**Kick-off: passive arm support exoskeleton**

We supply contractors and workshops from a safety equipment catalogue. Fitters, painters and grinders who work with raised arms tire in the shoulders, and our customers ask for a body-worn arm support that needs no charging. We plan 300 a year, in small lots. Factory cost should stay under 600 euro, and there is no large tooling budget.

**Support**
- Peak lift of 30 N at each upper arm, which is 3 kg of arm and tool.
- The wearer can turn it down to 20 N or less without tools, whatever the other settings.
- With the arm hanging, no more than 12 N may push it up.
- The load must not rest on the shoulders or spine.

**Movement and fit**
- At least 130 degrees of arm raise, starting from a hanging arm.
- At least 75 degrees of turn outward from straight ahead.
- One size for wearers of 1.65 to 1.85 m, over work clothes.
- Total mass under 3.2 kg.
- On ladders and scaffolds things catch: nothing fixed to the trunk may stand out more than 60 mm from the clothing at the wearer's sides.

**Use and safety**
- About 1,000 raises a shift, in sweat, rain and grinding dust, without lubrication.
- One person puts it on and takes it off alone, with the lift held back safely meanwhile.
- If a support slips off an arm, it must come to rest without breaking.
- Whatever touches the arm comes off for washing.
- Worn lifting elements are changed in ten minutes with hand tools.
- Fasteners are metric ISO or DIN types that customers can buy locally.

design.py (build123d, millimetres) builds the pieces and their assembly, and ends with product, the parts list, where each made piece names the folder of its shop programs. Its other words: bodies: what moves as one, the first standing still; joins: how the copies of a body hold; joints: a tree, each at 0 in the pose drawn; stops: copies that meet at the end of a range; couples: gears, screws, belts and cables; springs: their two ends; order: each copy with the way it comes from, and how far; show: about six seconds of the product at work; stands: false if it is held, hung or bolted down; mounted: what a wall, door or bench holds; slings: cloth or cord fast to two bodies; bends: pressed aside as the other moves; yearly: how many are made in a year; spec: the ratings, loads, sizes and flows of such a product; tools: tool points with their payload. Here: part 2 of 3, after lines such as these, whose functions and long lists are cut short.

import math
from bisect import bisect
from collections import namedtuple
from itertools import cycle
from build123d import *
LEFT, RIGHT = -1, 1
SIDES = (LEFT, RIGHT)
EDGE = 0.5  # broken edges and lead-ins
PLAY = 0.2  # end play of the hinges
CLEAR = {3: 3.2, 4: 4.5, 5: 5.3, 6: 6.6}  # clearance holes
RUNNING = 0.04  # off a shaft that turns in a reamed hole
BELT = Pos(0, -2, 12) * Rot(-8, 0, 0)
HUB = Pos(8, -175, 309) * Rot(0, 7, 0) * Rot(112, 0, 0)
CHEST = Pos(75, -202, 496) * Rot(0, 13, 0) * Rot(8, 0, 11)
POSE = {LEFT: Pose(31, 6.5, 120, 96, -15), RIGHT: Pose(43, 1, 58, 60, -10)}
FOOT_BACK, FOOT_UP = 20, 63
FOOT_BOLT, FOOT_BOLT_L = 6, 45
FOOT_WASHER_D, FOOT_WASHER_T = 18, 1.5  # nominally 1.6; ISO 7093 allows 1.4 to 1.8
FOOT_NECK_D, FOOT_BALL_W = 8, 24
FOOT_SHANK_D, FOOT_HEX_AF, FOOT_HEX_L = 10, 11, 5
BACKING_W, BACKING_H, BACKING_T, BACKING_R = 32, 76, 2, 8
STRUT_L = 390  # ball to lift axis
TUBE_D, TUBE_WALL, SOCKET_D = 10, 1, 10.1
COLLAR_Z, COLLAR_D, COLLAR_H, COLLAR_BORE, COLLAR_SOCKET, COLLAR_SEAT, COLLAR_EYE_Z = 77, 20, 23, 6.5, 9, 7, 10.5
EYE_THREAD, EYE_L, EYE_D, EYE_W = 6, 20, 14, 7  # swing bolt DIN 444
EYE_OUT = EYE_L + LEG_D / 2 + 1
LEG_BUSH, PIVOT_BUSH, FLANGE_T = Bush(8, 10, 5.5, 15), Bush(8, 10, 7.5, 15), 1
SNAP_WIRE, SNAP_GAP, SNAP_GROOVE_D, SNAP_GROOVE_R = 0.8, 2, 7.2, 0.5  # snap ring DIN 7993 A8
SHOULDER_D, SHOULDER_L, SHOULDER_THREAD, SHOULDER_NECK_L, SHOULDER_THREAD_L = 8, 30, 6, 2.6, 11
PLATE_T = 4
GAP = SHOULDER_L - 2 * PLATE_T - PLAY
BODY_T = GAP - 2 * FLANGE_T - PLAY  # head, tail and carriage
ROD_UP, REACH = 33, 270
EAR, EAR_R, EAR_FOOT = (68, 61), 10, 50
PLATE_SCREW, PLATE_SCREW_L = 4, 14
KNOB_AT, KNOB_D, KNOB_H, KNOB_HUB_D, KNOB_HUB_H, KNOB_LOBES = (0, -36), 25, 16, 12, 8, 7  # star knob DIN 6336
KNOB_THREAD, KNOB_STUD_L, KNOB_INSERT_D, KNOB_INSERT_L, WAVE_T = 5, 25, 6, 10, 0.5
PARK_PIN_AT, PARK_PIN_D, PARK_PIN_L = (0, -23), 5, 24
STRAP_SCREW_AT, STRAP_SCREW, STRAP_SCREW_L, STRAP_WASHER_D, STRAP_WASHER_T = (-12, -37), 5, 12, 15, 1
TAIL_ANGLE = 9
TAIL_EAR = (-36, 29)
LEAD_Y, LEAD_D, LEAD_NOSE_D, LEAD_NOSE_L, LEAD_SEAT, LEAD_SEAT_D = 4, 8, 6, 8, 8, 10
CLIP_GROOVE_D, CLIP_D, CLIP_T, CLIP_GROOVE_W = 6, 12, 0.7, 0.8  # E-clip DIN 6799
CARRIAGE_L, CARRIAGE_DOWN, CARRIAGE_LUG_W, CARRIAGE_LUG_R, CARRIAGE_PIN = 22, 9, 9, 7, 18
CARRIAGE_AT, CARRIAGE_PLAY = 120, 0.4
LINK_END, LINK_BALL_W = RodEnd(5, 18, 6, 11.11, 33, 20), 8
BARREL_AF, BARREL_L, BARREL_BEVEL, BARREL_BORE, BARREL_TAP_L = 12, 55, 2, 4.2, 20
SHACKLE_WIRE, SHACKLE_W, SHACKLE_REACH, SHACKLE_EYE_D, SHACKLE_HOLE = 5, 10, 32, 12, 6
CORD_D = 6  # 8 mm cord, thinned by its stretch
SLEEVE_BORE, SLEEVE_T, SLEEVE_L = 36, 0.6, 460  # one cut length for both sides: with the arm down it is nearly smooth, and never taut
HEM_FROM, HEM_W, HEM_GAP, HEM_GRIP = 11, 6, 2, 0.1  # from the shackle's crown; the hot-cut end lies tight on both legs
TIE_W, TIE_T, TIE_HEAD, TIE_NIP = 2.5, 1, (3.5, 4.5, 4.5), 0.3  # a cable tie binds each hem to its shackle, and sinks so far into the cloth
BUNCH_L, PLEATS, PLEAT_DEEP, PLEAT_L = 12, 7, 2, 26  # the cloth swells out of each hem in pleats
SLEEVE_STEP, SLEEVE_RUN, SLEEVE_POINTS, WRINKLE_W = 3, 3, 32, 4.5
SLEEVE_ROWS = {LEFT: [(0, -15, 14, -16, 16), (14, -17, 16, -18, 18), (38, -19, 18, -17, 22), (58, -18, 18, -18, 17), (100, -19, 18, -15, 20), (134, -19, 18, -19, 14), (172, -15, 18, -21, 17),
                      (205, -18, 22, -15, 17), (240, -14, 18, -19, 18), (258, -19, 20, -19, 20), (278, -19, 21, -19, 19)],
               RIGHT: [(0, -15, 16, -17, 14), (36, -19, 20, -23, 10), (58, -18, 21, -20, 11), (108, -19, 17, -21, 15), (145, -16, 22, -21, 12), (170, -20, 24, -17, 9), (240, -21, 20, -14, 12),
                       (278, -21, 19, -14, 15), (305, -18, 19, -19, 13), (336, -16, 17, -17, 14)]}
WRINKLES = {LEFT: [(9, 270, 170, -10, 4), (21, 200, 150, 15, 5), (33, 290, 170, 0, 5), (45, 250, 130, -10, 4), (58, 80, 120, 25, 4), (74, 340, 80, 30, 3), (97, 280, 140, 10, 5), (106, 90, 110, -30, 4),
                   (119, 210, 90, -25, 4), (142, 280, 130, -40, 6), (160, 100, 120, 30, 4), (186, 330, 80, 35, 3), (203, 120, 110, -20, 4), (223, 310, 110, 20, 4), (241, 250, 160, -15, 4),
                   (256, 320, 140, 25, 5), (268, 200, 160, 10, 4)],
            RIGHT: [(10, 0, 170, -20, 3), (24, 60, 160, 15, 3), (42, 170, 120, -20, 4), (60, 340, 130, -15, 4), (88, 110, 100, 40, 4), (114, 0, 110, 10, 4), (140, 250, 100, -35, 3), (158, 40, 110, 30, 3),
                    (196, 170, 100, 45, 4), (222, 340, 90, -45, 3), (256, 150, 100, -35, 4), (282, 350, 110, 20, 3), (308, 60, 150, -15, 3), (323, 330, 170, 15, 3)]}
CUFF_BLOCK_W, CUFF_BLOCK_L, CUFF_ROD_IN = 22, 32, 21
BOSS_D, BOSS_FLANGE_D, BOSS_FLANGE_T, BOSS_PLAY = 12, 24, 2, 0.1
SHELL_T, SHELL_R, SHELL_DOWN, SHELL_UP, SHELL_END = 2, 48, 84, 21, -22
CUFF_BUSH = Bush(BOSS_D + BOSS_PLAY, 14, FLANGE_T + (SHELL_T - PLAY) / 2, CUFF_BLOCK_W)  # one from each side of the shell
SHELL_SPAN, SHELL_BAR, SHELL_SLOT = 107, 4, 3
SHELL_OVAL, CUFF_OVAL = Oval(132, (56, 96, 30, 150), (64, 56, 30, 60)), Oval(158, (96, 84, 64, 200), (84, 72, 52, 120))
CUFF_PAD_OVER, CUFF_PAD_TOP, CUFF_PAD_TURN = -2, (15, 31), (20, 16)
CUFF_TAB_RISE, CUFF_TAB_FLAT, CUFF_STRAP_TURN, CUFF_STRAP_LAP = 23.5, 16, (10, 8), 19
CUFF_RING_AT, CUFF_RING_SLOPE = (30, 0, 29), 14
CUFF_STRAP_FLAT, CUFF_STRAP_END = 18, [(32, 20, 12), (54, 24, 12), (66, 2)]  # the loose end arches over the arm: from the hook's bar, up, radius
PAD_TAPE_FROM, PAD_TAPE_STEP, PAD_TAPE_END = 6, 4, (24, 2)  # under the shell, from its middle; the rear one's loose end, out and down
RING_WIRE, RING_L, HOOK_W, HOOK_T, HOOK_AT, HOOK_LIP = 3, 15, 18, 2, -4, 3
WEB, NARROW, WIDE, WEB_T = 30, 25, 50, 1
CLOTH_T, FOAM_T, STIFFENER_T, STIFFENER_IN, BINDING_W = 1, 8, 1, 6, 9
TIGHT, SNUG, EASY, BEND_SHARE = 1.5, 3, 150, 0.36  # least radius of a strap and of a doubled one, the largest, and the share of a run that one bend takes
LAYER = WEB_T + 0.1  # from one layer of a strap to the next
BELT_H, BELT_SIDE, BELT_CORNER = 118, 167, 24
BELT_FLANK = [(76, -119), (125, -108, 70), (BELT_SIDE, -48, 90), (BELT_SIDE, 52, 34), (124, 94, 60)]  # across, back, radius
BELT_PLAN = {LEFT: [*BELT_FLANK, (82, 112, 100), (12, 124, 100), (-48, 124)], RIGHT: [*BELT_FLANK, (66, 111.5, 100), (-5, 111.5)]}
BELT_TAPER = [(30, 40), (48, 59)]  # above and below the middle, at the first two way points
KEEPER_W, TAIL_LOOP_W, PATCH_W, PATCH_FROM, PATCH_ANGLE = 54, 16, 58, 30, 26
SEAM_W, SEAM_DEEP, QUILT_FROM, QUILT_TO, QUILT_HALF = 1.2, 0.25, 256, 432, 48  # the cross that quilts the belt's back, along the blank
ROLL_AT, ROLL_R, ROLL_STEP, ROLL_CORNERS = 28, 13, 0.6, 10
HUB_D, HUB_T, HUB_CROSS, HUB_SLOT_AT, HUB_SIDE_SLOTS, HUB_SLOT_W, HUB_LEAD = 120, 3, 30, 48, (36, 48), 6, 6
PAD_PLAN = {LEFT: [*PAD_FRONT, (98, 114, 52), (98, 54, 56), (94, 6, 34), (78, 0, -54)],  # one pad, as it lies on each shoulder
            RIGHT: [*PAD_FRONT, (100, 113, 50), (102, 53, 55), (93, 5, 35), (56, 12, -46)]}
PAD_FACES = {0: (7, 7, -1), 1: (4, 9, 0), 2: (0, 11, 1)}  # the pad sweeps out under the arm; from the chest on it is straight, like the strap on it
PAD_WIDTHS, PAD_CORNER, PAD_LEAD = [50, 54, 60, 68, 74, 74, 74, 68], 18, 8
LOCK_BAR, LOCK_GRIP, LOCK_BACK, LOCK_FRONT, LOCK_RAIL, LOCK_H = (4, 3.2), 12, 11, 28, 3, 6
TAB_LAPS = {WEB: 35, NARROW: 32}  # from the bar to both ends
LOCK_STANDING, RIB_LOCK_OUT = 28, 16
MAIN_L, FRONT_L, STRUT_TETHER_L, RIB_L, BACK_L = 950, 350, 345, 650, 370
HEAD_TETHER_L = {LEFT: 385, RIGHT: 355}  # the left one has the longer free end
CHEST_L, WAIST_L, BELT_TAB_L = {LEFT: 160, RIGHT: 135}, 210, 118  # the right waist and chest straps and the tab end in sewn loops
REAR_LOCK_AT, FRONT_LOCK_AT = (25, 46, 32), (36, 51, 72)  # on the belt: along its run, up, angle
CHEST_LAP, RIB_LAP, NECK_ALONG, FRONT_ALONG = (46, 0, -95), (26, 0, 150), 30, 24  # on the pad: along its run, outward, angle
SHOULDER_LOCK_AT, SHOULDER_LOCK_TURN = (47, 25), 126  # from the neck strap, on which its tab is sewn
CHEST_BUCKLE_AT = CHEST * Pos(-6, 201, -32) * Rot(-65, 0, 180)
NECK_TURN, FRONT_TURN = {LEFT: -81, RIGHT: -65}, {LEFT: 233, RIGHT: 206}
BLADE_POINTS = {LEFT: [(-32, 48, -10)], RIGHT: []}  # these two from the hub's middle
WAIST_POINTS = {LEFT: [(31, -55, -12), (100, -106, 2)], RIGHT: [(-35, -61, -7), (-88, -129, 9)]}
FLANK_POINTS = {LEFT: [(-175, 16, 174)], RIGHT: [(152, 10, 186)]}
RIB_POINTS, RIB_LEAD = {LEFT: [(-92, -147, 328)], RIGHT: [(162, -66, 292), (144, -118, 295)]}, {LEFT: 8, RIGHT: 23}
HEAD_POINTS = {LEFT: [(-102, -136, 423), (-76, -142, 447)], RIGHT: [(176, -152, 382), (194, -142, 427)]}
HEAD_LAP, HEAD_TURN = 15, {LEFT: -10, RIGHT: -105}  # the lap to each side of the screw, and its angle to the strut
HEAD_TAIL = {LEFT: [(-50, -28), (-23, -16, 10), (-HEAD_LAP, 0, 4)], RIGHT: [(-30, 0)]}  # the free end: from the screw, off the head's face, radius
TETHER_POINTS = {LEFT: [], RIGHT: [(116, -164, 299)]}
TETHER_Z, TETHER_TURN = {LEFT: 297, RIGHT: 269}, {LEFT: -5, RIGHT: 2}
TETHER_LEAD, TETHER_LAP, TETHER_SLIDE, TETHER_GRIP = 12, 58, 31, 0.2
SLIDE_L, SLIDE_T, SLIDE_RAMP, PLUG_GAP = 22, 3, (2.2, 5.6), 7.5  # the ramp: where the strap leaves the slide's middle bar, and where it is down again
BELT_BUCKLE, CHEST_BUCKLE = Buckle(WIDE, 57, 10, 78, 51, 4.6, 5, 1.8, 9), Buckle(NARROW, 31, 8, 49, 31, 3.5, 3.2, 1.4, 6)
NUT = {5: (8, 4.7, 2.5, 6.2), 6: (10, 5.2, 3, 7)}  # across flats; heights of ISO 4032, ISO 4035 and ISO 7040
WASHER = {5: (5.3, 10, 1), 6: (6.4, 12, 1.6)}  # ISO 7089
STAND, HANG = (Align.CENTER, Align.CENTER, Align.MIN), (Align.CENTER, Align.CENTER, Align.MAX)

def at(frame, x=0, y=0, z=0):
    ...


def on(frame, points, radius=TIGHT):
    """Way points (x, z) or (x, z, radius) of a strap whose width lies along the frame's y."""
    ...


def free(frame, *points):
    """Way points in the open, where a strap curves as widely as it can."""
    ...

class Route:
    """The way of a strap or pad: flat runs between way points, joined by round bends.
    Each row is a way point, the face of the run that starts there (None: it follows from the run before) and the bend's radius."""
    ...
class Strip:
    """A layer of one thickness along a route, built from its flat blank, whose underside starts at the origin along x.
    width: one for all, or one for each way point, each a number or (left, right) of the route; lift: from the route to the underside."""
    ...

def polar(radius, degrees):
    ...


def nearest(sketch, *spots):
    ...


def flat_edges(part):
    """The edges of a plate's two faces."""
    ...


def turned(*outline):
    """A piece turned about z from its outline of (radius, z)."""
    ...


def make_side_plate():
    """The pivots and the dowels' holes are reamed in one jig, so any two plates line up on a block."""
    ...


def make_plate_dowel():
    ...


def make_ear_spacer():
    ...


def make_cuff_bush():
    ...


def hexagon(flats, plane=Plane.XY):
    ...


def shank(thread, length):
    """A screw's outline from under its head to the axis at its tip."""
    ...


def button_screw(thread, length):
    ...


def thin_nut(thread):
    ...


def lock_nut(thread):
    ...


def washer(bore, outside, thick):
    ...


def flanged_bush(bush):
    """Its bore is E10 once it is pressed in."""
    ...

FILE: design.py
def plain_bush(bush):
    """With a lead-in at each end."""
    bore, r = (bush.bore + RUNNING) / 2, bush.outside / 2
    return turned((bore, 0), (r - 0.2, 0), (r, EDGE), (r, bush.length - EDGE), (r - 0.2, bush.length), (bore, bush.length))


def make_snap_ring():
    gap = math.degrees(2 * math.asin(SNAP_GAP / LEG_BUSH.bore))
    with BuildPart() as ring:
        Torus(LEG_BUSH.bore / 2, SNAP_WIRE / 2, major_angle=360 - gap, rotation=(0, 0, gap / 2))
    return ring.part


def make_pivot_screw():
    head, height, key, neck = 13, 5.5, 4, 4.6
    r, top = (SHOULDER_D - RUNNING / 2) / 2, SHOULDER_L + height
    with BuildPart() as screw:
        add(turned((0, top), (head / 2 - EDGE, top), (head / 2, top - EDGE), (head / 2, SHOULDER_L), (r, SHOULDER_L), (r, 0.2), (r - 0.2, 0), (neck / 2, 0), (neck / 2, -SHOULDER_NECK_L),
                   (SHOULDER_THREAD / 2, -SHOULDER_NECK_L), *shank(SHOULDER_THREAD, SHOULDER_THREAD_L)[1:]))
        extrude(hexagon(key, Plane.XY.offset(top)), amount=-0.6 * height, mode=Mode.SUBTRACT)
    return screw.part


def make_star_knob():
    with BuildPart() as knob:
        with BuildSketch(Plane.XY.offset(KNOB_HUB_H)) as star:
            Circle(KNOB_D / 2)
            with PolarLocations(KNOB_D * 0.56, KNOB_LOBES):
                Circle(KNOB_D * 0.15, mode=Mode.SUBTRACT)
            fillet(star.vertices(), KNOB_D * 0.06)
        extrude(amount=KNOB_H - KNOB_HUB_H)
        with Locations((0, 0, KNOB_H - KNOB_D * 0.9)):
            Sphere(KNOB_D * 0.9, mode=Mode.INTERSECT)  # domed top
        fillet(knob.faces().sort_by(Axis.Z)[-1].edges(), KNOB_D * 0.03)
        Cylinder(KNOB_HUB_D / 2, KNOB_HUB_H, align=STAND)
        Cylinder(KNOB_INSERT_D / 2, KNOB_INSERT_L, align=STAND, mode=Mode.SUBTRACT)
    return knob.part


def make_knob_stud():
    return turned((0, KNOB_INSERT_L), (KNOB_INSERT_D / 2, KNOB_INSERT_L), (KNOB_INSERT_D / 2, 0), *shank(KNOB_THREAD, KNOB_STUD_L))


def make_park_pin():
    with BuildPart() as pin:
        Cylinder(PARK_PIN_D / 2, PARK_PIN_L, align=STAND)
        chamfer(pin.edges().filter_by(GeomType.CIRCLE), EDGE)
    return pin.part


def make_screw_clip():
    with BuildPart() as clip:
        with BuildSketch():
            Circle(CLIP_D / 2)
            Circle(CLIP_GROOVE_D / 2, mode=Mode.SUBTRACT)
            Rectangle(CLIP_D, 0.88 * CLIP_GROOVE_D, align=(Align.MIN, Align.CENTER), mode=Mode.SUBTRACT)
        extrude(amount=CLIP_T)
    return clip.part


def rod_end(end, female):
    """The ball's centre is the origin, its bore runs along y, and the shank points to -z."""
    neck, shoulder = end.ball / 4 + end.head / 4, end.head / 2 + 3
    with BuildPart() as body:
        Cylinder(end.head / 2, end.width, rotation=(90, 0, 0))
        fillet(body.edges().filter_by(GeomType.CIRCLE), 0.15 * end.width)
        if female:
            add(turned((0, -end.reach), (FOOT_SHANK_D / 2, -end.reach), (FOOT_SHANK_D / 2, -shoulder), (end.width / 2 - 0.2, -neck), (0, -neck)))
            extrude(hexagon(FOOT_HEX_AF, Plane.XY.offset(-end.reach)), amount=FOOT_HEX_L)
        with Locations((0, 0, -end.reach)):
            Cylinder(end.bore / 2, end.thread if female else end.reach - neck, align=STAND, mode=Mode.SUBTRACT if female else Mode.ADD)
        Sphere(end.ball / 2 + 0.03, mode=Mode.SUBTRACT)
    return body.part


def rod_end_ball(end, width, neck=0):
    with BuildPart() as ball:
        Sphere(end.ball / 2, rotation=(90, 0, 0))
        if neck:
            Cylinder(neck / 2, width, rotation=(90, 0, 0))
        else:
            Box(end.ball, width, end.ball, mode=Mode.INTERSECT)
        Cylinder(end.bore / 2, 2 * width, rotation=(90, 0, 0), mode=Mode.SUBTRACT)
    return ball.part


def make_anchor_eye():
    """The eye's bore runs along z, and the shank along x."""
    with BuildPart() as eye:
        Sphere(EYE_D / 2)
        Box(EYE_D, EYE_D, EYE_W, mode=Mode.INTERSECT)
        with Locations(Plane.YZ):
            Cylinder(EYE_THREAD / 2, EYE_L, align=STAND)
        Hole(SHACKLE_HOLE / 2)
    return eye.part


def make_shackle_bow():
    """The pin's axis is z, and the bow points along x."""
    half = (SHACKLE_W + SHACKLE_WIRE) / 2
    with BuildPart() as bow:
        with BuildLine(Plane.XZ):
            crown = CenterArc((SHACKLE_REACH - half, 0), half, -90, 180)
            Line((0, -half), crown @ 0)
            Line(crown @ 1, (0, half))
        with BuildSketch(Plane((0, 0, -half), z_dir=(1, 0, 0))):
            Circle(SHACKLE_WIRE / 2 - 0.05)
        sweep()
        with Locations((0, 0, half), (0, 0, -half)):
            Cylinder(SHACKLE_EYE_D / 2, SHACKLE_WIRE)
        Cylinder(SHACKLE_WIRE / 2, 2 * half + SHACKLE_WIRE, align=HANG, mode=Mode.SUBTRACT)
        Cylinder((SHACKLE_WIRE + PLAY) / 2, 2 * half + SHACKLE_WIRE, align=STAND, mode=Mode.SUBTRACT)
    return bow.part


def make_shackle_pin():
    out = SHACKLE_W / 2 + SHACKLE_WIRE
    with BuildPart() as pin:
        Cylinder(SHACKLE_WIRE / 2, 2 * out)
        with Locations((0, 0, out)):
            Cylinder(0.8 * SHACKLE_WIRE, 2, align=STAND)
        with BuildSketch(Plane.XZ):
            with Locations((0, out + 5.5)):
                RectangleRounded(1.4 * SHACKLE_WIRE, 9, 3)
                with Locations((0, 1)):
                    Circle(1.2, mode=Mode.SUBTRACT)
        extrude(amount=1.2, both=True)
    return pin.part


STRAND = (SHACKLE_WIRE + CORD_D) / 2


def cord(span):
    """An endless loop of two strands, from the crown of one shackle at the origin to the other's up z."""
    with BuildPart() as loop:
        with BuildLine(Plane.XZ):
            low, high = CenterArc((0, 0), STRAND, 180, 180), CenterArc((0, span), STRAND, 0, 180)
            Line(low @ 1, high @ 0)
            Line(high @ 1, low @ 0)
        with BuildSketch(Plane((-STRAND, 0, 0))):
            Circle(CORD_D / 2)
        sweep()
    return loop.part


def ladder_lock(width):
    """The tab's bar is at x = 0, the strap's at LOCK_GRIP; both pass under a cross bar."""
    bar_w, bar_h = LOCK_BAR
    with BuildPart() as lock:
        with BuildSketch():
            with Locations(((LOCK_FRONT - LOCK_BACK) / 2, 0)):
                RectangleRounded(LOCK_FRONT + LOCK_BACK, width + 2 + 2 * LOCK_RAIL, LOCK_RAIL)
        extrude(amount=LOCK_H)
        fillet(lock.edges().group_by(Axis.Z)[-1], 1)
        with BuildSketch(Plane.XZ):
            with Locations((-LOCK_BACK + 3, 0)):
                Rectangle(LOCK_FRONT + LOCK_BACK - 9, LOCK_H, align=(Align.MIN, Align.MIN))
            Rectangle(3 * LOCK_FRONT, 2 * LAYER, align=(Align.CENTER, Align.MIN))
            with Locations((0, WEB_T + bar_h / 2), (LOCK_GRIP, WEB_T + bar_h / 2)):
                RectangleRounded(bar_w, bar_h, 1.2, mode=Mode.SUBTRACT)
        extrude(amount=width / 2 + 1, both=True, mode=Mode.SUBTRACT)
    return lock.part


def make_cuff_ring():
    """A welded ring of round wire; its bars lie at x = 0 and RING_L."""
    with BuildPart() as ring:
        with BuildSketch(mode=Mode.PRIVATE) as plan:
            with Locations((RING_L / 2, 0)):
                RectangleRounded(RING_L, NARROW + RING_WIRE + 1.5, RING_WIRE)
        with BuildSketch(Plane.XZ):
            Circle(RING_WIRE / 2)
        sweep(path=plan.wire())
    return ring.part


def make_cuff_hook():
    """A ladder lock that has a hook in place of the tab's bar: one hand lifts it off the ring."""
    middle, throat = WEB_T + LOCK_BAR[1] / 2, RING_WIRE / 2 + BOSS_PLAY
    back = HOOK_AT + HOOK_LIP + RING_WIRE + PLAY
    with BuildPart() as hook:
        add(ladder_lock(NARROW))
        split(bisect_by=Plane.YZ.offset(back))
        with Locations((back, 0, 0)):
            Box(LOCK_BAR[0], NARROW + LOCK_RAIL, LOCK_H, align=(Align.MIN, Align.CENTER, Align.MIN))
        with BuildSketch(Plane.XZ):
            for r, mode in ((throat + HOOK_T, Mode.ADD), (throat, Mode.SUBTRACT)):
                with Locations((HOOK_AT, middle)):
                    Circle(r, mode=mode)
                    Rectangle(back - HOOK_AT, 2 * r, align=(Align.MIN, Align.CENTER), mode=mode)
            with Locations((HOOK_AT + HOOK_LIP, middle)):
                Rectangle(LOCK_H, LOCK_H, align=(Align.MIN, Align.MAX), mode=Mode.SUBTRACT)
        extrude(amount=HOOK_W / 2, both=True)
    return hook.part


def make_strap_slide():
    """A three-bar slide. Two layers of webbing lie about z = 0 under its end bars, and are woven over the middle one."""
    window = (SLIDE_L - 3 * LOCK_RAIL) / 2
    with BuildPart() as slide:
        with BuildSketch(Plane.XY.offset(LAYER / 2 + HALF)):
            RectangleRounded(SLIDE_L, WEB + 1 + 2 * LOCK_RAIL, LOCK_RAIL)
            with GridLocations(window + LOCK_RAIL, 0, 2, 1):
                Rectangle(window, WEB + 1, mode=Mode.SUBTRACT)
        extrude(amount=SLIDE_T)
        fillet(flat_edges(slide.part), 0.8)
    return slide.part


def buckle_socket(b):
    """Closed, the buckle's back lies on z = 0 and its joint at x = 0; the plug is at +x."""
    deep = b.socket - 1.6 * b.bar - b.slot
    with BuildPart() as socket:
        with BuildSketch():
            with Locations((-b.socket / 2, 0)):
                RectangleRounded(b.socket, b.width, 0.1 * b.width)
            with Locations(*[(-b.ring - 0.45 * (deep - b.ring), side * b.width * 0.62) for side in SIDES]):  # bays where fingers reach the prongs
                Ellipse(0.42 * (deep - b.ring), 0.27 * b.width, mode=Mode.SUBTRACT)
        extrude(amount=b.height)
        with BuildSketch(Plane.XZ):
            Polygon((0, 0), (0, b.height), (-deep * 0.7, b.height), (-b.socket, 0.72 * b.height), (-b.socket, 0.28 * b.height), (-deep * 0.7, 0), align=None)
        extrude(amount=b.width, both=True, mode=Mode.INTERSECT)
        with Locations((-deep / 2, 0, b.height / 2)):
            Box(deep, 0.84 * b.width, b.height - 2 * b.wall, mode=Mode.SUBTRACT)
        with Locations((-b.ring - 0.43 * (deep - b.ring), 0, b.height / 2)):  # the windows at the sides
            Box(0.86 * (deep - b.ring), b.width + 1, b.height - 2 * b.wall, mode=Mode.SUBTRACT)
        with Locations((-b.socket + b.bar + b.slot / 2, 0)):
            Box(b.slot, b.strap + 1, 3 * b.height, mode=Mode.SUBTRACT)
    return socket.part


def plug_grip(b):
    """Where the plug's middle bar lies."""
    return b.length - b.socket - b.bar - PLUG_GAP


def buckle_plug(b):
    """Its base is a ladder lock: the strap goes round the middle bar, and both layers pass under the end bar."""
    tip, base = b.socket - 1.6 * b.bar - b.slot - 1, b.length - b.socket
    arm, thick = 0.42 * b.width - 0.2, 0.09 * b.width
    with BuildPart() as plug:
        with BuildSketch(Plane.XY.offset(b.wall + 0.2)):
            for side in SIDES:  # prongs, each with a shoulder behind the socket's mouth
                with BuildLine():
                    Polyline((1, side * (arm - thick)), (1, side * arm), (-b.ring - 0.2, side * arm), (-b.ring - 0.2, side * b.width / 2))
                    Spline((-b.ring - 0.2, side * b.width / 2), (-0.5 * (b.ring + tip), side * 0.47 * b.width), (-tip, side * 0.24 * b.width))
                    Polyline((-tip, side * 0.24 * b.width), (-tip, side * 0.17 * b.width), (-0.5 * (b.ring + tip), side * (arm - thick)), (1, side * (arm - thick)))
                make_face()
            with Locations((1 - tip * 0.42, 0)):
                Rectangle(tip * 0.84, 0.12 * b.width)
        extrude(amount=b.height - 2 * b.wall - 0.4, dir=(0, 0, 1))
        with BuildSketch(Plane.XZ):
            Polygon((0.1, 0), (0.1, b.height), (0.2 * base, b.height), (base, 0.7 * b.height), (base, WEB_T), (0.2 * base, 0), align=None)
        extrude(amount=b.width / 2, both=True)
        fillet(plug.edges().group_by(Axis.X)[-1].filter_by(Axis.Z), 0.1 * b.width)
        with BuildSketch(Plane.XZ):
            with Locations((plug_grip(b) - LOCK_BAR[0], 0)):
                Rectangle(LOCK_BAR[0] + PLUG_GAP, b.height, align=Align.MIN)
                Rectangle(base, 2 * LAYER, align=Align.MIN)
            with Locations((plug_grip(b), WEB_T + LOCK_BAR[1] / 2)):
                RectangleRounded(*LOCK_BAR, 1.2, mode=Mode.SUBTRACT)
        extrude(amount=b.strap / 2 + 0.5, both=True, mode=Mode.SUBTRACT)
    return plug.part


# ---------------------------------------------------------------- the two arms' frames

FOOT_SPACER_X = BELT_SIDE - CLOTH_T - STIFFENER_T  # the nut clamps plate, spacer and washer metal to metal; the cover is only nipped
FOOT_WASHER_X = FOOT_SPACER_X + WASHER[FOOT_BOLT][2]
FOOT_NUT_X = FOOT_WASHER_X + FOOT_WASHER_T
FOOT_X = FOOT_NUT_X + NUT[FOOT_BOLT][1] + FOOT_BALL_W / 2


def heading(a, b):
    return math.degrees(math.atan2(b.Y - a.Y, b.X - a.X))


class Arm:
    """One side's frames. The head's and those after it have x toward the cuff, y up and z to the wearer's right."""

    def __init__(self, side):
        pose = POSE[side]
        self.side, self.name, self.pose = side, "left" if side == LEFT else "right", pose
        self.bolt = BELT * Pos(0, -FOOT_BACK, FOOT_UP) * Rot(0, side * 90, 0)
        self.leg = BELT * Pos(side * FOOT_X, -FOOT_BACK, FOOT_UP) * Rot(pose.tilt, 0, 0) * Rot(0, pose.lean, 0)
        self.strut = self.leg * Rot(0, 0, pose.swivel)
        self.clamp = self.leg * Pos(0, 0, COLLAR_Z - FLANGE_T) * Rot(0, 0, 90 - 90 * side)
        self.head = self.strut * Pos(0, 0, STRUT_L) * Rot(90, 0, 0)
        tail = Pos(0, ROD_UP) * Rot(0, 0, -TAIL_ANGLE)
        self.lever = self.head * Rot(0, 0, pose.lift - 90)
        self.tail = self.lever * tail
        self.screw = self.tail * Pos(0, LEAD_Y) * Rot(0, -90, 0)
        self.carriage = self.tail * Pos(-CARRIAGE_AT, LEAD_Y)
        fork = at(tail, *TAIL_EAR)
        self.link_l = (Vector(EAR) - fork).length
        self.link = self.lever * Location(Plane(fork, x_dir=(0, 0, 1), z_dir=Vector(EAR) - fork)) * Rot(0, 0, 90)
        self.block = self.lever * Pos(REACH, ROD_UP) * self.outward(-CUFF_ROD_IN)
        self.cuff = self.lever * Pos(REACH, ROD_UP) * Rot(0, 0, pose.cuff) * self.outward(-CUFF_ROD_IN - FLANGE_T - PLAY / 2) * Rot(-90, 0, 0)
        low, high = self.pins(pose.lift)
        self.eye = self.head * Pos(low)
        self.low_shackle, self.high_shackle = (self.head * Location(a, heading(a, b)) for a, b in ((low, high), (high, low)))
        self.span = (high - low).length - 2 * SHACKLE_REACH
        self.cord = self.low_shackle * Pos(SHACKLE_REACH, 0) * Rot(0, 90, 0) * Rot(0, 0, 90)

    def outward(self, z):
        """So far from the lever's middle toward the outside, with z pointing that way and y still up."""
        return Pos(0, 0, self.side * z) * Rot(0, 90 - 90 * self.side, 0)

    def inward(self, z):
        return self.outward(-z) * Rot(0, 180, 0)

    @staticmethod
    def pins(lift, carriage=CARRIAGE_AT):
        """The two shackles' pins in the head's frame, at that angle of the lever."""
        tail = Rot(0, 0, lift - 90) * Pos(0, ROD_UP) * Rot(0, 0, -TAIL_ANGLE)
        return Vector(-EYE_OUT, COLLAR_Z + COLLAR_EYE_Z - STRUT_L), at(tail, -carriage, LEAD_Y - CARRIAGE_PIN)


ARM = {side: Arm(side) for side in SIDES}


# ---------------------------------------------------------------- belt

HALF = WEB_T / 2
ABOUT = Rot(0, 0, 180)
SIDE_RUN = 2


def hairpin(frame, standing, bar=LOCK_BAR, layers=1, radius=SNUG):
    """A strap that comes from -x on the frame's face, goes round a bar at the origin and lies back on itself."""
    half, top, back = bar[0] / 2 + HALF, bar[1] + 3 * HALF, HALF + layers * LAYER
    return on(frame, [(-standing, HALF, radius), (half, HALF), (half, top), (-half, top), (-half - bar[1] - 0.8, back), (-standing, back)])


def pulled(lock, standing=LOCK_STANDING, radius=None):
    """The strap that is pulled tight in a ladder lock."""
    return hairpin(lock * Pos(LOCK_GRIP, 0) * ABOUT, standing, radius=radius)


def turned_over(rows):
    return [(point, None if face is None else -face, radius) for point, face, radius in rows]


def doubled(rows, turn, width, length):
    """So much webbing: it follows the way points, goes round the turn, and what is left of it lies back on itself."""
    arrival, *around, _ = turn
    standing = Route(rows, [arrival, around[0]], width=width)
    whole = Route(standing.rows, around, turned_over(standing.lying(len(standing.ways) - 1, 0, 0, 0, LAYER)[1:]))
    starts = [run.position.X for run in Strip(whole, width).runs]
    last = bisect(starts, length) - 1
    return Strip(Route(whole.rows[:last + 1], [(whole.frame(last, length - starts[last]).position, None, TIGHT)]), width)


def belt_route(side):
    """The cover's outer face, from the front end round to the back."""
    frame = BELT * Pos(0, 0, BELT_H / 2) * Rot(90, 0, 0) * (ABOUT if side == RIGHT else Location())
    return Route(on(frame, [(-row[0], *row[1:]) for row in BELT_PLAN[side]]))


BELT_ROUTE = {side: belt_route(side) for side in SIDES}


def belt_layer(side, thick, lift):
    widths = [pair[::-side] for pair in BELT_TAPER] + [BELT_H] * (len(BELT_PLAN[side]) - len(BELT_TAPER))
    return Strip(BELT_ROUTE[side], widths, thick, lift)


def on_belt(side, run, along, up, angle):
    """A place on the binding, so far above the belt's middle, with x turned up from the way to the back."""
    return BELT_ROUTE[side].frame(run, along, CLOTH_T) * Pos(0, -side * up) * Rot(0, 0, -side * angle)


BELT_COVER = {side: belt_layer(side, CLOTH_T, -CLOTH_T) for side in SIDES}
BELT_BINDING = {side: belt_layer(side, CLOTH_T, 0) for side in SIDES}
BELT_STIFFENER = {side: belt_layer(side, STIFFENER_T, -CLOTH_T - STIFFENER_T) for side in SIDES}
BELT_PAD = {side: belt_layer(side, FOAM_T, -CLOTH_T - STIFFENER_T - FOAM_T) for side in SIDES}
BELT_LINING = {side: belt_layer(side, CLOTH_T, -2 * CLOTH_T - STIFFENER_T - FOAM_T) for side in SIDES}
REAR_LOCK = {side: on_belt(side, SIDE_RUN + 1, *REAR_LOCK_AT) for side in SIDES}
FRONT_LOCK = {side: on_belt(side, SIDE_RUN, *FRONT_LOCK_AT) for side in SIDES}
BELT_LOCK = BELT_ROUTE[RIGHT].frame(SIDE_RUN + 2, 23)
FRONT_BUCKLE = BELT * Pos(-12, 119, BELT_H / 2) * Rot(-90, 0, 0) * ABOUT


def foot_spot(layer, side):
    return layer.runs[SIDE_RUN] * Pos(FOOT_BACK - BELT_FLANK[SIDE_RUN][1], -side * (FOOT_UP - BELT_H / 2))


def rounded(layer, corner):
    return layer.fold(layer.outline(corner))


def bolted_layer(layer, side, inset=0, seams=()):
    with BuildSketch() as blank:
        add(layer.outline(BELT_CORNER - inset, inset))
        with Locations(foot_spot(layer, side)):
            Circle((WASHER[FOOT_BOLT][1] + 2 * PLAY) / 2, mode=Mode.SUBTRACT)
    return layer.fold(blank.sketch, seams)


def quilting():
    """A seam across the belt, and a cross from it toward the end."""
    bar = [(QUILT_FROM + x, y * QUILT_HALF) for x, y in ((0, -1), (SEAM_W, -1), (SEAM_W, 1), (0, 1))]
    start = QUILT_FROM + 3 * SEAM_W
    cross = [[(start, up * QUILT_HALF), (start, up * (QUILT_HALF - SEAM_W)), (QUILT_TO, -up * QUILT_HALF), (QUILT_TO, up * (SEAM_W - QUILT_HALF))] for up in SIDES]
    return [Face(Wire.make_polygon(corners)) for corners in (bar, *cross)]


def binding(layer, corner, gap=0):
    with BuildSketch() as blank:
        add(layer.outline(corner))
        add(layer.outline(corner - BINDING_W, BINDING_W), mode=Mode.SUBTRACT)
        with Locations(Location(layer.lines[-1][0], layer.runs[-1].orientation)):
            Rectangle(2 * BINDING_W + 2, gap + 1, mode=Mode.SUBTRACT)
    return layer.fold(blank.sketch)


def buckle_turn(b, frame, plug, lead=16):
    """A strap that comes from outside, round the plug's middle bar or the socket's end bar."""
    if plug:
        return hairpin(frame * Pos(plug_grip(b), 0) * ABOUT, PLUG_GAP + b.bar + lead)
    thick = 0.55 * b.height
    return hairpin(frame * Pos(b.bar / 2 - b.socket, 0, (b.height - thick) / 2 - WEB_T - 0.2), b.bar / 2 + lead, (b.bar + 0.6, thick + 0.4))


def waist_strap(side):
    """From the belt's front end to the buckle; the left one is pulled tight, and its spare length is rolled up."""
    route, lift, turn = BELT_ROUTE[side], CLOTH_T + HALF, buckle_turn(BELT_BUCKLE, FRONT_BUCKLE, side == LEFT)
    rows = route.lying(1, 44, 0, -2, lift)
    if side == RIGHT:
        return doubled(rows, turn, WIDE, WAIST_L)
    radii = [ROLL_R - k * ROLL_STEP for k in range(ROLL_CORNERS)]
    roll = [(x * r, -ROLL_R - z * r, r - 2 * WEB_T) for r, (x, z) in zip(radii, cycle([(1, -1), (1, 1), (-1, 1), (-1, -1)]))]
    roll[-1] = (roll[-1][0], -ROLL_R)
    spare = turned_over(route.lying(0, -3, 1, 0, lift + LAYER)[:-1]) + on(route.frame(1, ROLL_AT, lift + LAYER) * Rot(180, 0, 0), roll)
    return Strip(Route(rows, turn, spare, width=WIDE), WIDE)


def waist_patch(side):
    """Doubles the cover under the waist strap's sewn end, and on round the hip."""
    route, radius = BELT_ROUTE[side], BELT_FLANK[SIDE_RUN][2]
    whole, part = radius * math.tan(route.fold(SIDE_RUN)[1] / 2), (radius + HALF) * math.tan(math.radians(PATCH_ANGLE / 2))
    corner = Vector(route.lengths[1] - whole + part, HALF)
    end = corner + polar(part + 2, -PATCH_ANGLE)
    return Strip(Route(on(route.frame(1), [(PATCH_FROM, HALF), (corner.X, corner.Y, radius + HALF), (end.X, end.Y)])), PATCH_W)


def tab(width):
    return Strip(Route(hairpin(Location(), TAB_LAPS[width])), width)


def tail_loop():
    """An elastic band round the back strap and its spare end."""
    edge, under, over = WIDE / 2 + 2, -WEB_T, LAYER + WEB_T
    section = [(-10, under), (edge, under), (edge, over + LAYER), (edge - 4, over), (4 - edge, over), (-edge, over + LAYER), (-edge, under - LAYER), (10, under - LAYER)]
    return Strip(Route(on(BACK_STRAP.route.frame(4, TAIL_LOOP_W / 2 + 3) * Rot(0, 0, 90), section)), TAIL_LOOP_W)


WAIST_STRAP = {side: waist_strap(side) for side in SIDES}
WAIST_PATCH = {side: waist_patch(side) for side in SIDES}
BACK_STRAP = doubled(BELT_ROUTE[LEFT].lying(SIDE_RUN + 1, 22, 6, 62, HALF), pulled(BELT_LOCK, 20, SNUG), WIDE, BACK_L)
BELT_TAB_LAP = BELT_ROUTE[RIGHT].lying(SIDE_RUN + 1, 22, SIDE_RUN + 2, 23, HALF)
BELT_TAB = doubled(BELT_TAB_LAP[:1], [BELT_TAB_LAP[1], *hairpin(BELT_LOCK, 20)[1:]], WIDE, BELT_TAB_L)
KEEPER = Strip(Route(on(BELT_ROUTE[LEFT].frame(5, 42) * Rot(0, 0, 90), [(-38, HALF), (-29, HALF), (-26, HALF + LAYER), (26, HALF + LAYER), (29, HALF), (38, HALF)])), KEEPER_W)
WIDE_TAB, NARROW_TAB, TAIL_LOOP = tab(WEB), tab(NARROW), tail_loop()


# ---------------------------------------------------------------- harness

def pad_route(side):
    """The cover's outer face, from under the arm over the shoulder to the back."""
    faces = {k: at(CHEST, side * x, y, z) - CHEST.position for k, (x, y, z) in PAD_FACES.items()}
    return Route([(at(CHEST, side * x, y, z), faces.get(k), None) for k, (x, y, z) in enumerate(PAD_PLAN[side])], width=max(PAD_WIDTHS), least=2 * FOAM_T + CLOTH_T)


PAD_ROUTE = {side: pad_route(side) for side in SIDES}
PAD_BACK, PAD_CHEST = 6, 2
SHOULDER_PAD = {side: Strip(PAD_ROUTE[side], PAD_WIDTHS, FOAM_T, -CLOTH_T - FOAM_T) for side in SIDES}
SHOULDER_COVER = {side: Strip(PAD_ROUTE[side], PAD_WIDTHS, CLOTH_T, -CLOTH_T) for side in SIDES}
SHOULDER_LINING = {side: Strip(PAD_ROUTE[side], PAD_WIDTHS, CLOTH_T, -2 * CLOTH_T - FOAM_T) for side in SIDES}
SHOULDER_BINDING = {side: Strip(PAD_ROUTE[side], PAD_WIDTHS, CLOTH_T, 0) for side in SIDES}


def on_pad(side, run, along, out, angle, layer=1):
    """A place on the pad, so far toward its outer edge, with x turned outward from the way to the back."""
    return PAD_ROUTE[side].frame(run, along, layer * WEB_T) * Pos(0, side * out) * Rot(0, 0, side * angle)


SHOULDER_LOCK = {side: on_pad(side, PAD_BACK, *SHOULDER_LOCK_AT, NECK_TURN[side] + SHOULDER_LOCK_TURN, 2) for side in SIDES}
RIB_LOCK = on_pad(LEFT, 0, *RIB_LAP, 2) * Pos(RIB_LOCK_OUT, 0)


def main_strap(side):
    """Over one shoulder, through the hub, in which it slides, and down to the belt on the other side."""
    pad, face = PAD_ROUTE[side], HUB_T + HALF + (3 if side == LEFT else 2) * WEB_T
    weave = [(-HUB_D / 2 - HUB_LEAD, -HALF, None), (-HUB_SLOT_AT - 1, -HALF), (-HUB_SLOT_AT + 1, face), (HUB_SLOT_AT - 1, face), (HUB_SLOT_AT + 1, -HALF), (HUB_D / 2 + HUB_LEAD, -HALF, None)]
    rows = pad.lying(PAD_CHEST, 40, PAD_BACK, pad.lengths[-1] + PAD_LEAD, HALF) + free(HUB, *BLADE_POINTS[side])
    rows += on(HUB * Rot(0, 0, -90 - side * HUB_CROSS), weave) + free(HUB, *WAIST_POINTS[side])
    return doubled(rows, pulled(REAR_LOCK[-side]), WEB, MAIN_L)


def neck_strap():
    left, right = (on_pad(side, PAD_BACK, NECK_ALONG, 0, NECK_TURN[side]) for side in SIDES)
    return Strip(Route(on(left, [(-WEB / 2, HALF), (50, HALF, WEB)]), on(right * ABOUT, [(-50, HALF, WEB), (WEB / 2, HALF)])), WEB)


def chest_strap(side):
    lap = on(on_pad(side, PAD_CHEST, *CHEST_LAP), [(-14, HALF), (34, HALF, SNUG)])
    return doubled(lap, buckle_turn(CHEST_BUCKLE, CHEST_BUCKLE_AT, side == LEFT), NARROW, CHEST_L[side])


def front_strap(side):
    lap = on(on_pad(side, 0, FRONT_ALONG, 0, FRONT_TURN[side]), [(-16, HALF), (38, HALF, None)])
    return doubled(lap + free(Location(), *FLANK_POINTS[side]), pulled(FRONT_LOCK[side]), WEB, FRONT_L)


def rib_strap():
    """From the right pad's front end round the back, behind the hub, to a lock on the left one's."""
    rows = on(on_pad(RIGHT, 0, *RIB_LAP, 2), [(-16, HALF), (40, HALF, None)]) + free(Location(), *RIB_POINTS[RIGHT])
    rows += on(HUB * ABOUT, [(side * (HUB_D / 2 + RIB_LEAD[-side]), -3 * HALF, None) for side in SIDES]) + free(Location(), *RIB_POINTS[LEFT])
    return doubled(rows, pulled(RIB_LOCK), NARROW, RIB_L)


MAIN_STRAP, CHEST_STRAP, FRONT_STRAP = ({side: strap(side) for side in SIDES} for strap in (main_strap, chest_strap, front_strap))
NECK_STRAP, RIB_STRAP = neck_strap(), rib_strap()


def tether_frame(side):
    """On the strut, with y along it and x pointing away from the hub."""
    strut = ARM[side].strut
    spot, up = at(strut, 0, 0, TETHER_Z[side]), strut.z_axis.direction * side
    away = spot - at(HUB, side * HUB_D / 2, 0, HUB_T)
    away -= up * away.dot(up)
    return Location(Plane(spot, x_dir=away, z_dir=away.cross(up))) * Rot(0, TETHER_TURN[side], 0)


def through_slide(upper):
    """One layer's way over the middle bar of the strut tether's slide, toward the strut."""
    (top, foot), rise = SLIDE_RAMP, SLIDE_T + LAYER + WEB_T
    shift, level = upper * LAYER * math.tan(math.atan2(rise, foot - top) / 2), upper * LAYER - LAYER / 2
    half = [(foot + shift, level, TIGHT + LAYER * (not upper)), (top + shift, level + rise, TIGHT + LAYER * upper)]
    return [(-TETHER_SLIDE - x, *rest) for x, *rest in half] + [(x - TETHER_SLIDE, *rest) for x, *rest in reversed(half)]


def strut_tether(side):
    """From the hub's middle through its two side slots, round the strut, and back through a slide."""
    inner, outer = HUB_SIDE_SLOTS
    top, face, r = HUB_T + HALF, HUB_T + HALF + WEB_T * (side == RIGHT), TUBE_D / 2 + HALF - TETHER_GRIP
    weave = [(-14, face), (inner - 1, face), (inner + 1, -HALF), (outer - 1, -HALF), (outer + 1, top), (HUB_D / 2 + TETHER_LEAD, top, None)]
    eye = [(-17, -LAYER / 2), (-6, -r, r - HALF), (r, -r, r - HALF), (r, r, r - HALF), (-6, r, r - HALF), (-17, LAYER / 2)]
    loop = [(-TETHER_LAP, -LAYER / 2, None), *through_slide(False), *eye, *reversed(through_slide(True)), (-TETHER_LAP, LAYER / 2)]
    return doubled(on(HUB * Rot(0, 0, 90 - 90 * side), weave) + free(Location(), *TETHER_POINTS[side]), on(tether_frame(side), loop), WEB, STRUT_TETHER_L)


def head_tether(side):
    """From its free end, across the head's inner face to the shoulder pad's lock, where it lets out to 270 mm."""
    arm = ARM[side]
    seat = arm.head * Pos(*STRAP_SCREW_AT) * Rot(0, 0, 90 + HEAD_TURN[side]) * arm.outward(-BODY_T / 2 - WEB_T) * Rot(0, 0, 90 - 90 * side)
    return doubled(on(seat * Pos(0, 0, HALF), [*HEAD_TAIL[side], (HEAD_LAP, 0, 4)]) + free(Location(), *HEAD_POINTS[side]), pulled(SHOULDER_LOCK[side]), NARROW, HEAD_TETHER_L[side])


STRUT_TETHER, HEAD_TETHER = ({side: strap(side) for side in SIDES} for strap in (strut_tether, head_tether))

def holed_tether(side):
    strip, tail = HEAD_TETHER[side], HEAD_TAIL[side]
    with BuildSketch() as blank:
        add(strip.outline())
        with Locations(strip.runs[len(tail) - 1] * Pos(-tail[-1][0], 0)):
            Circle(CLEAR[STRAP_SCREW] / 2, mode=Mode.SUBTRACT)
    return strip.fold(blank.sketch)


# ---------------------------------------------------------------- cuff and sleeve

CUFF_SECTION = Rot(0, 0, 90)
SHELL_ROUTE = Route(on(CUFF_SECTION, [(0, SHELL_UP), (0, -SHELL_DOWN, SHELL_R), (SHELL_SPAN, -SHELL_DOWN, SHELL_R), (SHELL_SPAN, SHELL_END)]))
CUFF_SHELL = Strip(SHELL_ROUTE, SHELL_OVAL.width, SHELL_T, 0)
CUFF_ROUTE = Route(on(CUFF_SECTION, [CUFF_PAD_TOP, (SHELL_T, *CUFF_PAD_TURN), *[(y, SHELL_T - SHELL_DOWN, SHELL_R - SHELL_T) for y in (SHELL_T, SHELL_SPAN - SHELL_T)], (SHELL_SPAN - SHELL_T, CUFF_PAD_OVER)]))
CUFF_BINDING = Strip(CUFF_ROUTE, CUFF_OVAL.width, CLOTH_T, -CLOTH_T)
CUFF_PAD = Strip(CUFF_ROUTE, CUFF_OVAL.width, FOAM_T, 0)
CUFF_RING = CUFF_SECTION * Pos(CUFF_RING_AT) * Rot(0, CUFF_RING_SLOPE, 0)
CUFF_HOOK = CUFF_RING * Pos(RING_L - HOOK_AT, 0)
SHELL_OUT, SHELL_IN = HALF - LAYER, SHELL_T + HALF + LAYER  # a strap's two legs round the bar at either end of the shell


def cuff_tab():
    """A link from the shell's top bar to the ring. Both its ends lie on its middle, and are stitched through it."""
    arrival, *around, _ = hairpin(CUFF_RING, CUFF_TAB_FLAT, (RING_WIRE + PLAY, RING_WIRE + PLAY), 2, None)
    low = SHELL_UP - SHELL_BAR - HALF
    bar = on(CUFF_SECTION, [(SHELL_OUT, CUFF_TAB_RISE), (SHELL_OUT, low), (SHELL_IN, low), (SHELL_IN, CUFF_TAB_RISE)])
    middle = Route(bar[2:], [arrival, around[0]], width=NARROW)
    first, second = (turned_over(middle.lying(2, CUFF_TAB_FLAT - 7, 1, 4, layers * LAYER)) for layers in (1, 2))
    return Strip(Route(first, bar[:2], middle.rows, around, second[1:]), NARROW)


def cuff_strap():
    """Sewn round the shell's other bar, it goes over the arm and is pulled tight in the hook; its end stays loose."""
    low, lap = SHELL_END - SHELL_BAR - HALF, SHELL_END + 5
    section = [(HALF, lap + CUFF_STRAP_LAP), (HALF, lap), (SHELL_IN, SHELL_END + 1), (SHELL_IN, low), (SHELL_OUT, low), (SHELL_OUT, *CUFF_STRAP_TURN)]
    loose = on(CUFF_HOOK * Pos(LOCK_GRIP, 0) * ABOUT, [(-x, *rest) for x, *rest in [(CUFF_STRAP_FLAT, HALF + LAYER, SNUG), *CUFF_STRAP_END]])
    return Strip(Route(on(CUFF_SECTION * Pos(SHELL_SPAN, 0) * ABOUT, section), pulled(CUFF_HOOK, CUFF_STRAP_FLAT, SNUG)[:-1], loose, width=NARROW), NARROW)


def pad_tape(loose):
    """Hook tape that is sewn to the pad's binding and holds its rim down; the rear one has a loose end to pull the pad off by."""
    shell, pad, step = SHELL_OVAL.width / 2, CUFF_OVAL.width / 2, SHELL_T - CLOTH_T
    section = [(PAD_TAPE_FROM, HALF), (shell + EDGE, HALF), (shell + EDGE + PAD_TAPE_STEP, HALF - step)]
    section += [(pad + SNUG, HALF - step, 10), (pad + PAD_TAPE_END[0], PAD_TAPE_END[1])] if loose else [(pad, HALF - step)]
    return Strip(Route(on(Location(), section)), NARROW)


def under_cuff(arm, way):
    """The middle of the shell's underside, with x toward the elbow (1) or the shoulder (-1)."""
    return arm.cuff * Pos(0, SHELL_SPAN / 2, -SHELL_DOWN) * Rot(0, 0, 90 - 90 * way * arm.side) * Rot(180, 0, 0)


CUFF_TAB, CUFF_STRAP, FRONT_PAD_TAPE, REAR_PAD_TAPE = cuff_tab(), cuff_strap(), pad_tape(False), pad_tape(True)


def oval(layer, sizes, longer=0):
    """A cuff's blank: widest under the arm, and round toward both ends. A layer that lies further out has longer tapers."""
    end, corners = layer.lines[-1][0].X, []
    for start, way, (width, taper, tip, shoulder) in ((0, 1, sizes.outer), (end, -1, sizes.inner)):
        corners += [(start, width / 2, tip), (start + way * (taper + longer / 2), sizes.width / 2, shoulder)][::way]
    with BuildSketch() as blank:
        Polygon(*[(x, -y) for x, y, _ in corners], *[(x, y) for x, y, _ in reversed(corners)], align=None)
        for x, y, radius in corners:
            fillet(nearest(blank, (x, -y), (x, y)), radius)
    return blank.sketch


def make_cuff_shell():
    """Rolled from sheet, with a slot for the strap at each end."""
    end = CUFF_SHELL.lines[-1][0].X
    with BuildSketch() as blank:
        add(oval(CUFF_SHELL, SHELL_OVAL))
        with Locations((SHELL_UP, 0)):
            Circle((CUFF_BUSH.outside + PLAY) / 2, mode=Mode.SUBTRACT)
        with Locations((SHELL_BAR + SHELL_SLOT / 2, 0), (end - SHELL_BAR - SHELL_SLOT / 2, 0)):
            RectangleRounded(SHELL_SLOT, NARROW + 2, 1, mode=Mode.SUBTRACT)
    return CUFF_SHELL.fold(blank.sketch)


def make_cuff_pad():
    """With a window for the boss."""
    with BuildSketch() as blank:
        add(oval(CUFF_PAD, CUFF_OVAL))
        with Locations(CUFF_PAD.runs[1] * Pos(CUFF_PAD_TURN[0], 0)):
            Circle((BOSS_FLANGE_D + 1) / 2, mode=Mode.SUBTRACT)
    return CUFF_PAD.fold(blank.sketch)


def hem_outline(wall):
    """Across a hem, so far out from its inside: it wraps each leg of the shackle, and the spare cloth is tucked in between them."""
    leg, r, steps = Vector(0, (SHACKLE_W + SHACKLE_WIRE) / 2), SHACKLE_WIRE / 2 - HEM_GRIP + wall, SLEEVE_POINTS // 4 - 2
    round_leg = [leg + polar(r, 90 - 150 * k / steps) for k in range(steps, -1, -1)]
    quarter = [Vector(HEM_GAP / 2 + wall, k * round_leg[0].Y / 2) for k in (0, 1)] + round_leg
    half = quarter[:-1] + [Vector(-p.X, p.Y) for p in quarter[:0:-1]]
    return half + [-p for p in half]


def sleeve_tie():
    """Pulled tight round the hem and cut flush. Its loop is too narrow to pass the shackle's eyes, or the crown with the cord on it."""
    inside = SHACKLE_WIRE / 2 - HEM_GRIP + SLEEVE_T - TIE_NIP
    with BuildPart() as tie:
        with BuildSketch():
            SlotCenterToCenter(SHACKLE_W + SHACKLE_WIRE, 2 * (inside + TIE_T))
            SlotCenterToCenter(SHACKLE_W + SHACKLE_WIRE, 2 * inside, mode=Mode.SUBTRACT)
        extrude(amount=TIE_W / 2, both=True)
        with Locations(Pos(0, inside + TIE_HEAD[0] / 2) * Rot(0, 0, 90)):
            Box(*TIE_HEAD)
    return tie.part


def tie_places(arm):
    """In the middle of each hem, with the tie's head away from the strut."""
    return [arm.cord * Pos(0, 0, z) * Rot(0, 0, -90) for z in (-HEM_FROM - HEM_W / 2, arm.span + HEM_FROM + HEM_W / 2)]


def hanging(side, z, angle):
    """A point on the outside of the loose cloth, at that height and angle round the cord."""
    rows = SLEEVE_ROWS[side]
    k = min(max(bisect([row[0] for row in rows], z), 1), len(rows) - 1)
    share = math.sin(math.pi / 2 * min(max((z - rows[k - 1][0]) / (rows[k][0] - rows[k - 1][0]), 0), 1)) ** 2
    x0, x1, y0, y1 = (a + (b - a) * share for a, b in zip(rows[k - 1][1:], rows[k][1:]))
    end, way = min(z, ARM[side].span - z) + HEM_FROM, polar(1, angle)
    out = PLEAT_DEEP * math.cos(PLEATS * math.radians(angle)) * max(1 - end / PLEAT_L, 0)
    for along, middle, reach, slant, deep in WRINKLES[side]:
        turn = math.remainder(angle - middle, 360)
        if abs(turn) < reach:
            off = (z - along - SLEEVE_BORE / 2 * math.sin(math.radians(turn)) * math.tan(math.radians(slant))) / WRINKLE_W * math.cos(math.radians(slant)) ** 2
            out -= deep * math.cos(math.pi / 2 * turn / reach) * (1.3 * math.exp(-2 * off**2) - 0.5 * math.exp(-off**2 / 3))
    return Vector((x0 + x1 + (x1 - x0) * way.X) / 2, (y0 + y1 + (y1 - y0) * way.Y) / 2) + way * out


def sleeve(side):
    """Woven tube off the roll, hot-cut, as it hangs on that side's elastic; the lower crown is at the origin."""
    reach, span = HEM_FROM + HEM_W, ARM[side].span
    count = round((span + 2 * reach) / SLEEVE_STEP)
    heights, angles = [(span + 2 * reach) * k / count - reach for k in range(count + 1)], [360 * k / SLEEVE_POINTS for k in range(SLEEVE_POINTS)]

    def cloth(z, hem, angle, wall=0):
        share = math.sin(math.pi / 2 * min(max((min(z, span - z) + HEM_FROM) / BUNCH_L, 0), 1))
        return hem + (hanging(side, z, angle) - polar(wall, angle) - hem) * share + Vector(0, 0, z)

    def section(z, inside):
        """The wall is thicker in steep folds, where the cloth lies crumpled."""
        points = []
        for hem, angle in zip(hem_outline(0 if inside else SLEEVE_T), angles):
            slope = (cloth(z + 1, hem, angle) - cloth(z - 1, hem, angle)).length / 2
            points.append(cloth(z, hem, angle, inside * SLEEVE_T * slope**2))
        return Wire([Edge.make_spline(points, periodic=True, parameters=list(range(SLEEVE_POINTS + 1)))])

    outer, inner = ([section(z, inside) for z in heights] for inside in (False, True))
    skin = [Shell.make_loft(rings[k:k + SLEEVE_RUN + 1]).face() for rings in (outer, inner) for k in range(0, count, SLEEVE_RUN)]
    with BuildPart() as tube:
        add(Solid(Shell([*skin, *[Face(outer[end], [inner[end]]) for end in (0, -1)]])), clean=False)
    return tube.part


# ---------------------------------------------------------------- the sewn pieces, left and right

def make_left_belt_cover():
    return bolted_layer(BELT_COVER[LEFT], LEFT, seams=quilting())


def make_right_belt_cover():
    return bolted_layer(BELT_COVER[RIGHT], RIGHT)


def make_left_belt_stiffener():
    return bolted_layer(BELT_STIFFENER[LEFT], LEFT, STIFFENER_IN)


def make_right_belt_stiffener():
    return bolted_layer(BELT_STIFFENER[RIGHT], RIGHT, STIFFENER_IN)


def make_left_belt_pad():
    return rounded(BELT_PAD[LEFT], BELT_CORNER)


def make_right_belt_pad():
    return rounded(BELT_PAD[RIGHT], BELT_CORNER)


def make_left_belt_lining():
    return rounded(BELT_LINING[LEFT], BELT_CORNER)


def make_right_belt_lining():
    return rounded(BELT_LINING[RIGHT], BELT_CORNER)


def make_left_belt_binding():
    return binding(BELT_BINDING[LEFT], BELT_CORNER, WIDE)


def make_right_belt_binding():
    return binding(BELT_BINDING[RIGHT], BELT_CORNER, WIDE)


def make_left_waist_strap():
    return WAIST_STRAP[LEFT].fold()


def make_right_waist_strap():
    return WAIST_STRAP[RIGHT].fold()


def make_waist_patch():
    return WAIST_PATCH[LEFT].fold()


def make_back_strap():
    return BACK_STRAP.fold()


def make_belt_tab():
    return BELT_TAB.fold()


def make_keeper():
    return KEEPER.fold()


def make_tail_loop():
    return TAIL_LOOP.fold()


def make_wide_tab():
    return WIDE_TAB.fold()


def make_narrow_tab():
    return NARROW_TAB.fold()


def make_left_shoulder_pad():
    return rounded(SHOULDER_PAD[LEFT], PAD_CORNER)


def make_right_shoulder_pad():
    return rounded(SHOULDER_PAD[RIGHT], PAD_CORNER)


def make_left_shoulder_cover():
    return rounded(SHOULDER_COVER[LEFT], PAD_CORNER)


def make_right_shoulder_cover():
    return rounded(SHOULDER_COVER[RIGHT], PAD_CORNER)


def make_left_shoulder_lining():
    return rounded(SHOULDER_LINING[LEFT], PAD_CORNER)


def make_right_shoulder_lining():
    return rounded(SHOULDER_LINING[RIGHT], PAD_CORNER)


def make_left_shoulder_binding():
    return binding(SHOULDER_BINDING[LEFT], PAD_CORNER, WEB)


def make_right_shoulder_binding():
    return binding(SHOULDER_BINDING[RIGHT], PAD_CORNER, WEB)


def make_left_main_strap():
    return MAIN_STRAP[LEFT].fold()


def make_right_main_strap():
    return MAIN_STRAP[RIGHT].fold()


def make_neck_strap():
    return NECK_STRAP.fold()


def make_left_chest_strap():
    return CHEST_STRAP[LEFT].fold()


def make_right_chest_strap():
    return CHEST_STRAP[RIGHT].fold()


def make_left_front_strap():
    return FRONT_STRAP[LEFT].fold()


def make_right_front_strap():
    return FRONT_STRAP[RIGHT].fold()


def make_rib_strap():
    return RIB_STRAP.fold()


def make_left_strut_tether():
    return STRUT_TETHER[LEFT].fold()


def make_right_strut_tether():
    return STRUT_TETHER[RIGHT].fold()


def make_left_head_tether():
    return holed_tether(LEFT)


def make_right_head_tether():
    return holed_tether(RIGHT)


def make_cuff_binding():
    with BuildSketch() as blank:
        add(oval(CUFF_BINDING, CUFF_OVAL, CUFF_BINDING.lines[-1][0].X - CUFF_PAD.lines[-1][0].X))
        add(offset(blank.sketch, -BINDING_W, mode=Mode.PRIVATE), mode=Mode.SUBTRACT)
        with Locations(CUFF_BINDING.lines[-1][0]):
            Rectangle(2 * BINDING_W + 2, 1, mode=Mode.SUBTRACT)
    return CUFF_BINDING.fold(blank.sketch)


def make_cuff_tab():
    return CUFF_TAB.fold()


def make_cuff_strap():
    return CUFF_STRAP.fold()


def make_front_pad_tape():
    return FRONT_PAD_TAPE.fold()


def make_rear_pad_tape():
    return REAR_PAD_TAPE.fold()


# ---------------------------------------------------------------- assembly

ARMS = list(ARM.values())
FLIP, UPRIGHT, ALONG_X = Rot(180, 0, 0), Rot(90, 0, 0), Rot(0, 90, 0)
FACES = (Location(), FLIP)
PLATE_OUT = GAP / 2 + PLATE_T
BACKING_X = FOOT_SPACER_X - BACKING_T
KNOB_WASHER_Z = BODY_T / 2 + PLATE_T
WAVE_Z = KNOB_WASHER_Z + WASHER[KNOB_THREAD][2]
LINK_WASHER_T = WASHER[LINK_END.bore][2]


def each(place, piece):
    """One copy for the left arm and one for the right."""
    return [place(arm) * piece for arm in ARMS]


def barrel_end(arm, end):
    """Where the turnbuckle ends toward the ear (1) or the fork (-1), with z pointing that way."""
    return arm.link * Pos(0, 0, (arm.link_l + end * BARREL_L) / 2) * FACES[end < 0]


def link_pins(arm):
    """The turnbuckle's two bolts, ear and fork: where each stands, and half its grip."""
    return (arm.lever * Pos(*EAR), PLATE_OUT), (arm.tail * Pos(*TAIL_EAR), BODY_T / 2)


def shackles(arm):
    return [place * FACES[arm.side == LEFT] for place in (arm.low_shackle, arm.high_shackle)]


if __name__ == "__main__":
    plate, plate_screw, bush, dowel, spacer = make_side_plate(), button_screw(PLATE_SCREW, PLATE_SCREW_L), flanged_bush(PIVOT_BUSH), make_plate_dowel(), make_ear_spacer()
    pivot, pivot_washer, big_nut, small_nut = make_pivot_screw(), washer(*WASHER[SHOULDER_THREAD]), lock_nut(SHOULDER_THREAD), lock_nut(LINK_END.bore)
    link_end, link_ball, jam_nut = rod_end(LINK_END, False), rod_end_ball(LINK_END, LINK_BALL_W), thin_nut(LINK_END.bore)
    bow, shackle_pin, wide_tab, narrow_tab, slide = make_shackle_bow(), make_shackle_pin(), make_wide_tab(), make_narrow_tab(), make_strap_slide()
    wide_lock, narrow_lock = ladder_lock(WEB), ladder_lock(NARROW)
    (left, right), tie, link_washer, cuff_bush = ARMS, sleeve_tie(), washer(*WASHER[LINK_END.bore]), make_cuff_bush()
    assembly = Compound(children=[
        BELT_COVER[LEFT].place * make_left_belt_cover(),  # Left belt cover-1
        BELT_COVER[RIGHT].place * make_right_belt_cover(),  # Right belt cover-1
        BELT_STIFFENER[LEFT].place * make_left_belt_stiffener(),  # Left belt stiffener-1
        BELT_STIFFENER[RIGHT].place * make_right_belt_stiffener(),  # Right belt stiffener-1
        BELT_PAD[LEFT].place * make_left_belt_pad(),  # Left belt pad-1
        BELT_PAD[RIGHT].place * make_right_belt_pad(),  # Right belt pad-1
        BELT_LINING[LEFT].place * make_left_belt_lining(),  # Left belt lining-1
        BELT_LINING[RIGHT].place * make_right_belt_lining(),  # Right belt lining-1
        BELT_BINDING[LEFT].place * make_left_belt_binding(),  # Left belt binding-1
        BELT_BINDING[RIGHT].place * make_right_belt_binding(),  # Right belt binding-1
        WAIST_STRAP[LEFT].place * make_left_waist_strap(),  # Left waist strap-1
        WAIST_STRAP[RIGHT].place * make_right_waist_strap(),  # Right waist strap-1
        *each(lambda a: WAIST_PATCH[a.side].place, make_waist_patch()),  # Waist patch
        FRONT_BUCKLE * buckle_socket(BELT_BUCKLE),  # Belt buckle socket-1
        FRONT_BUCKLE * buckle_plug(BELT_BUCKLE),  # Belt buckle plug-1
        BACK_STRAP.place * make_back_strap(),  # Back strap-1
        BELT_TAB.place * make_belt_tab(),  # Belt tab-1
        BELT_LOCK * ladder_lock(WIDE),  # Belt lock-1
        KEEPER.place * make_keeper(),  # Keeper-1
        TAIL_LOOP.place * make_tail_loop(),  # Tail loop-1
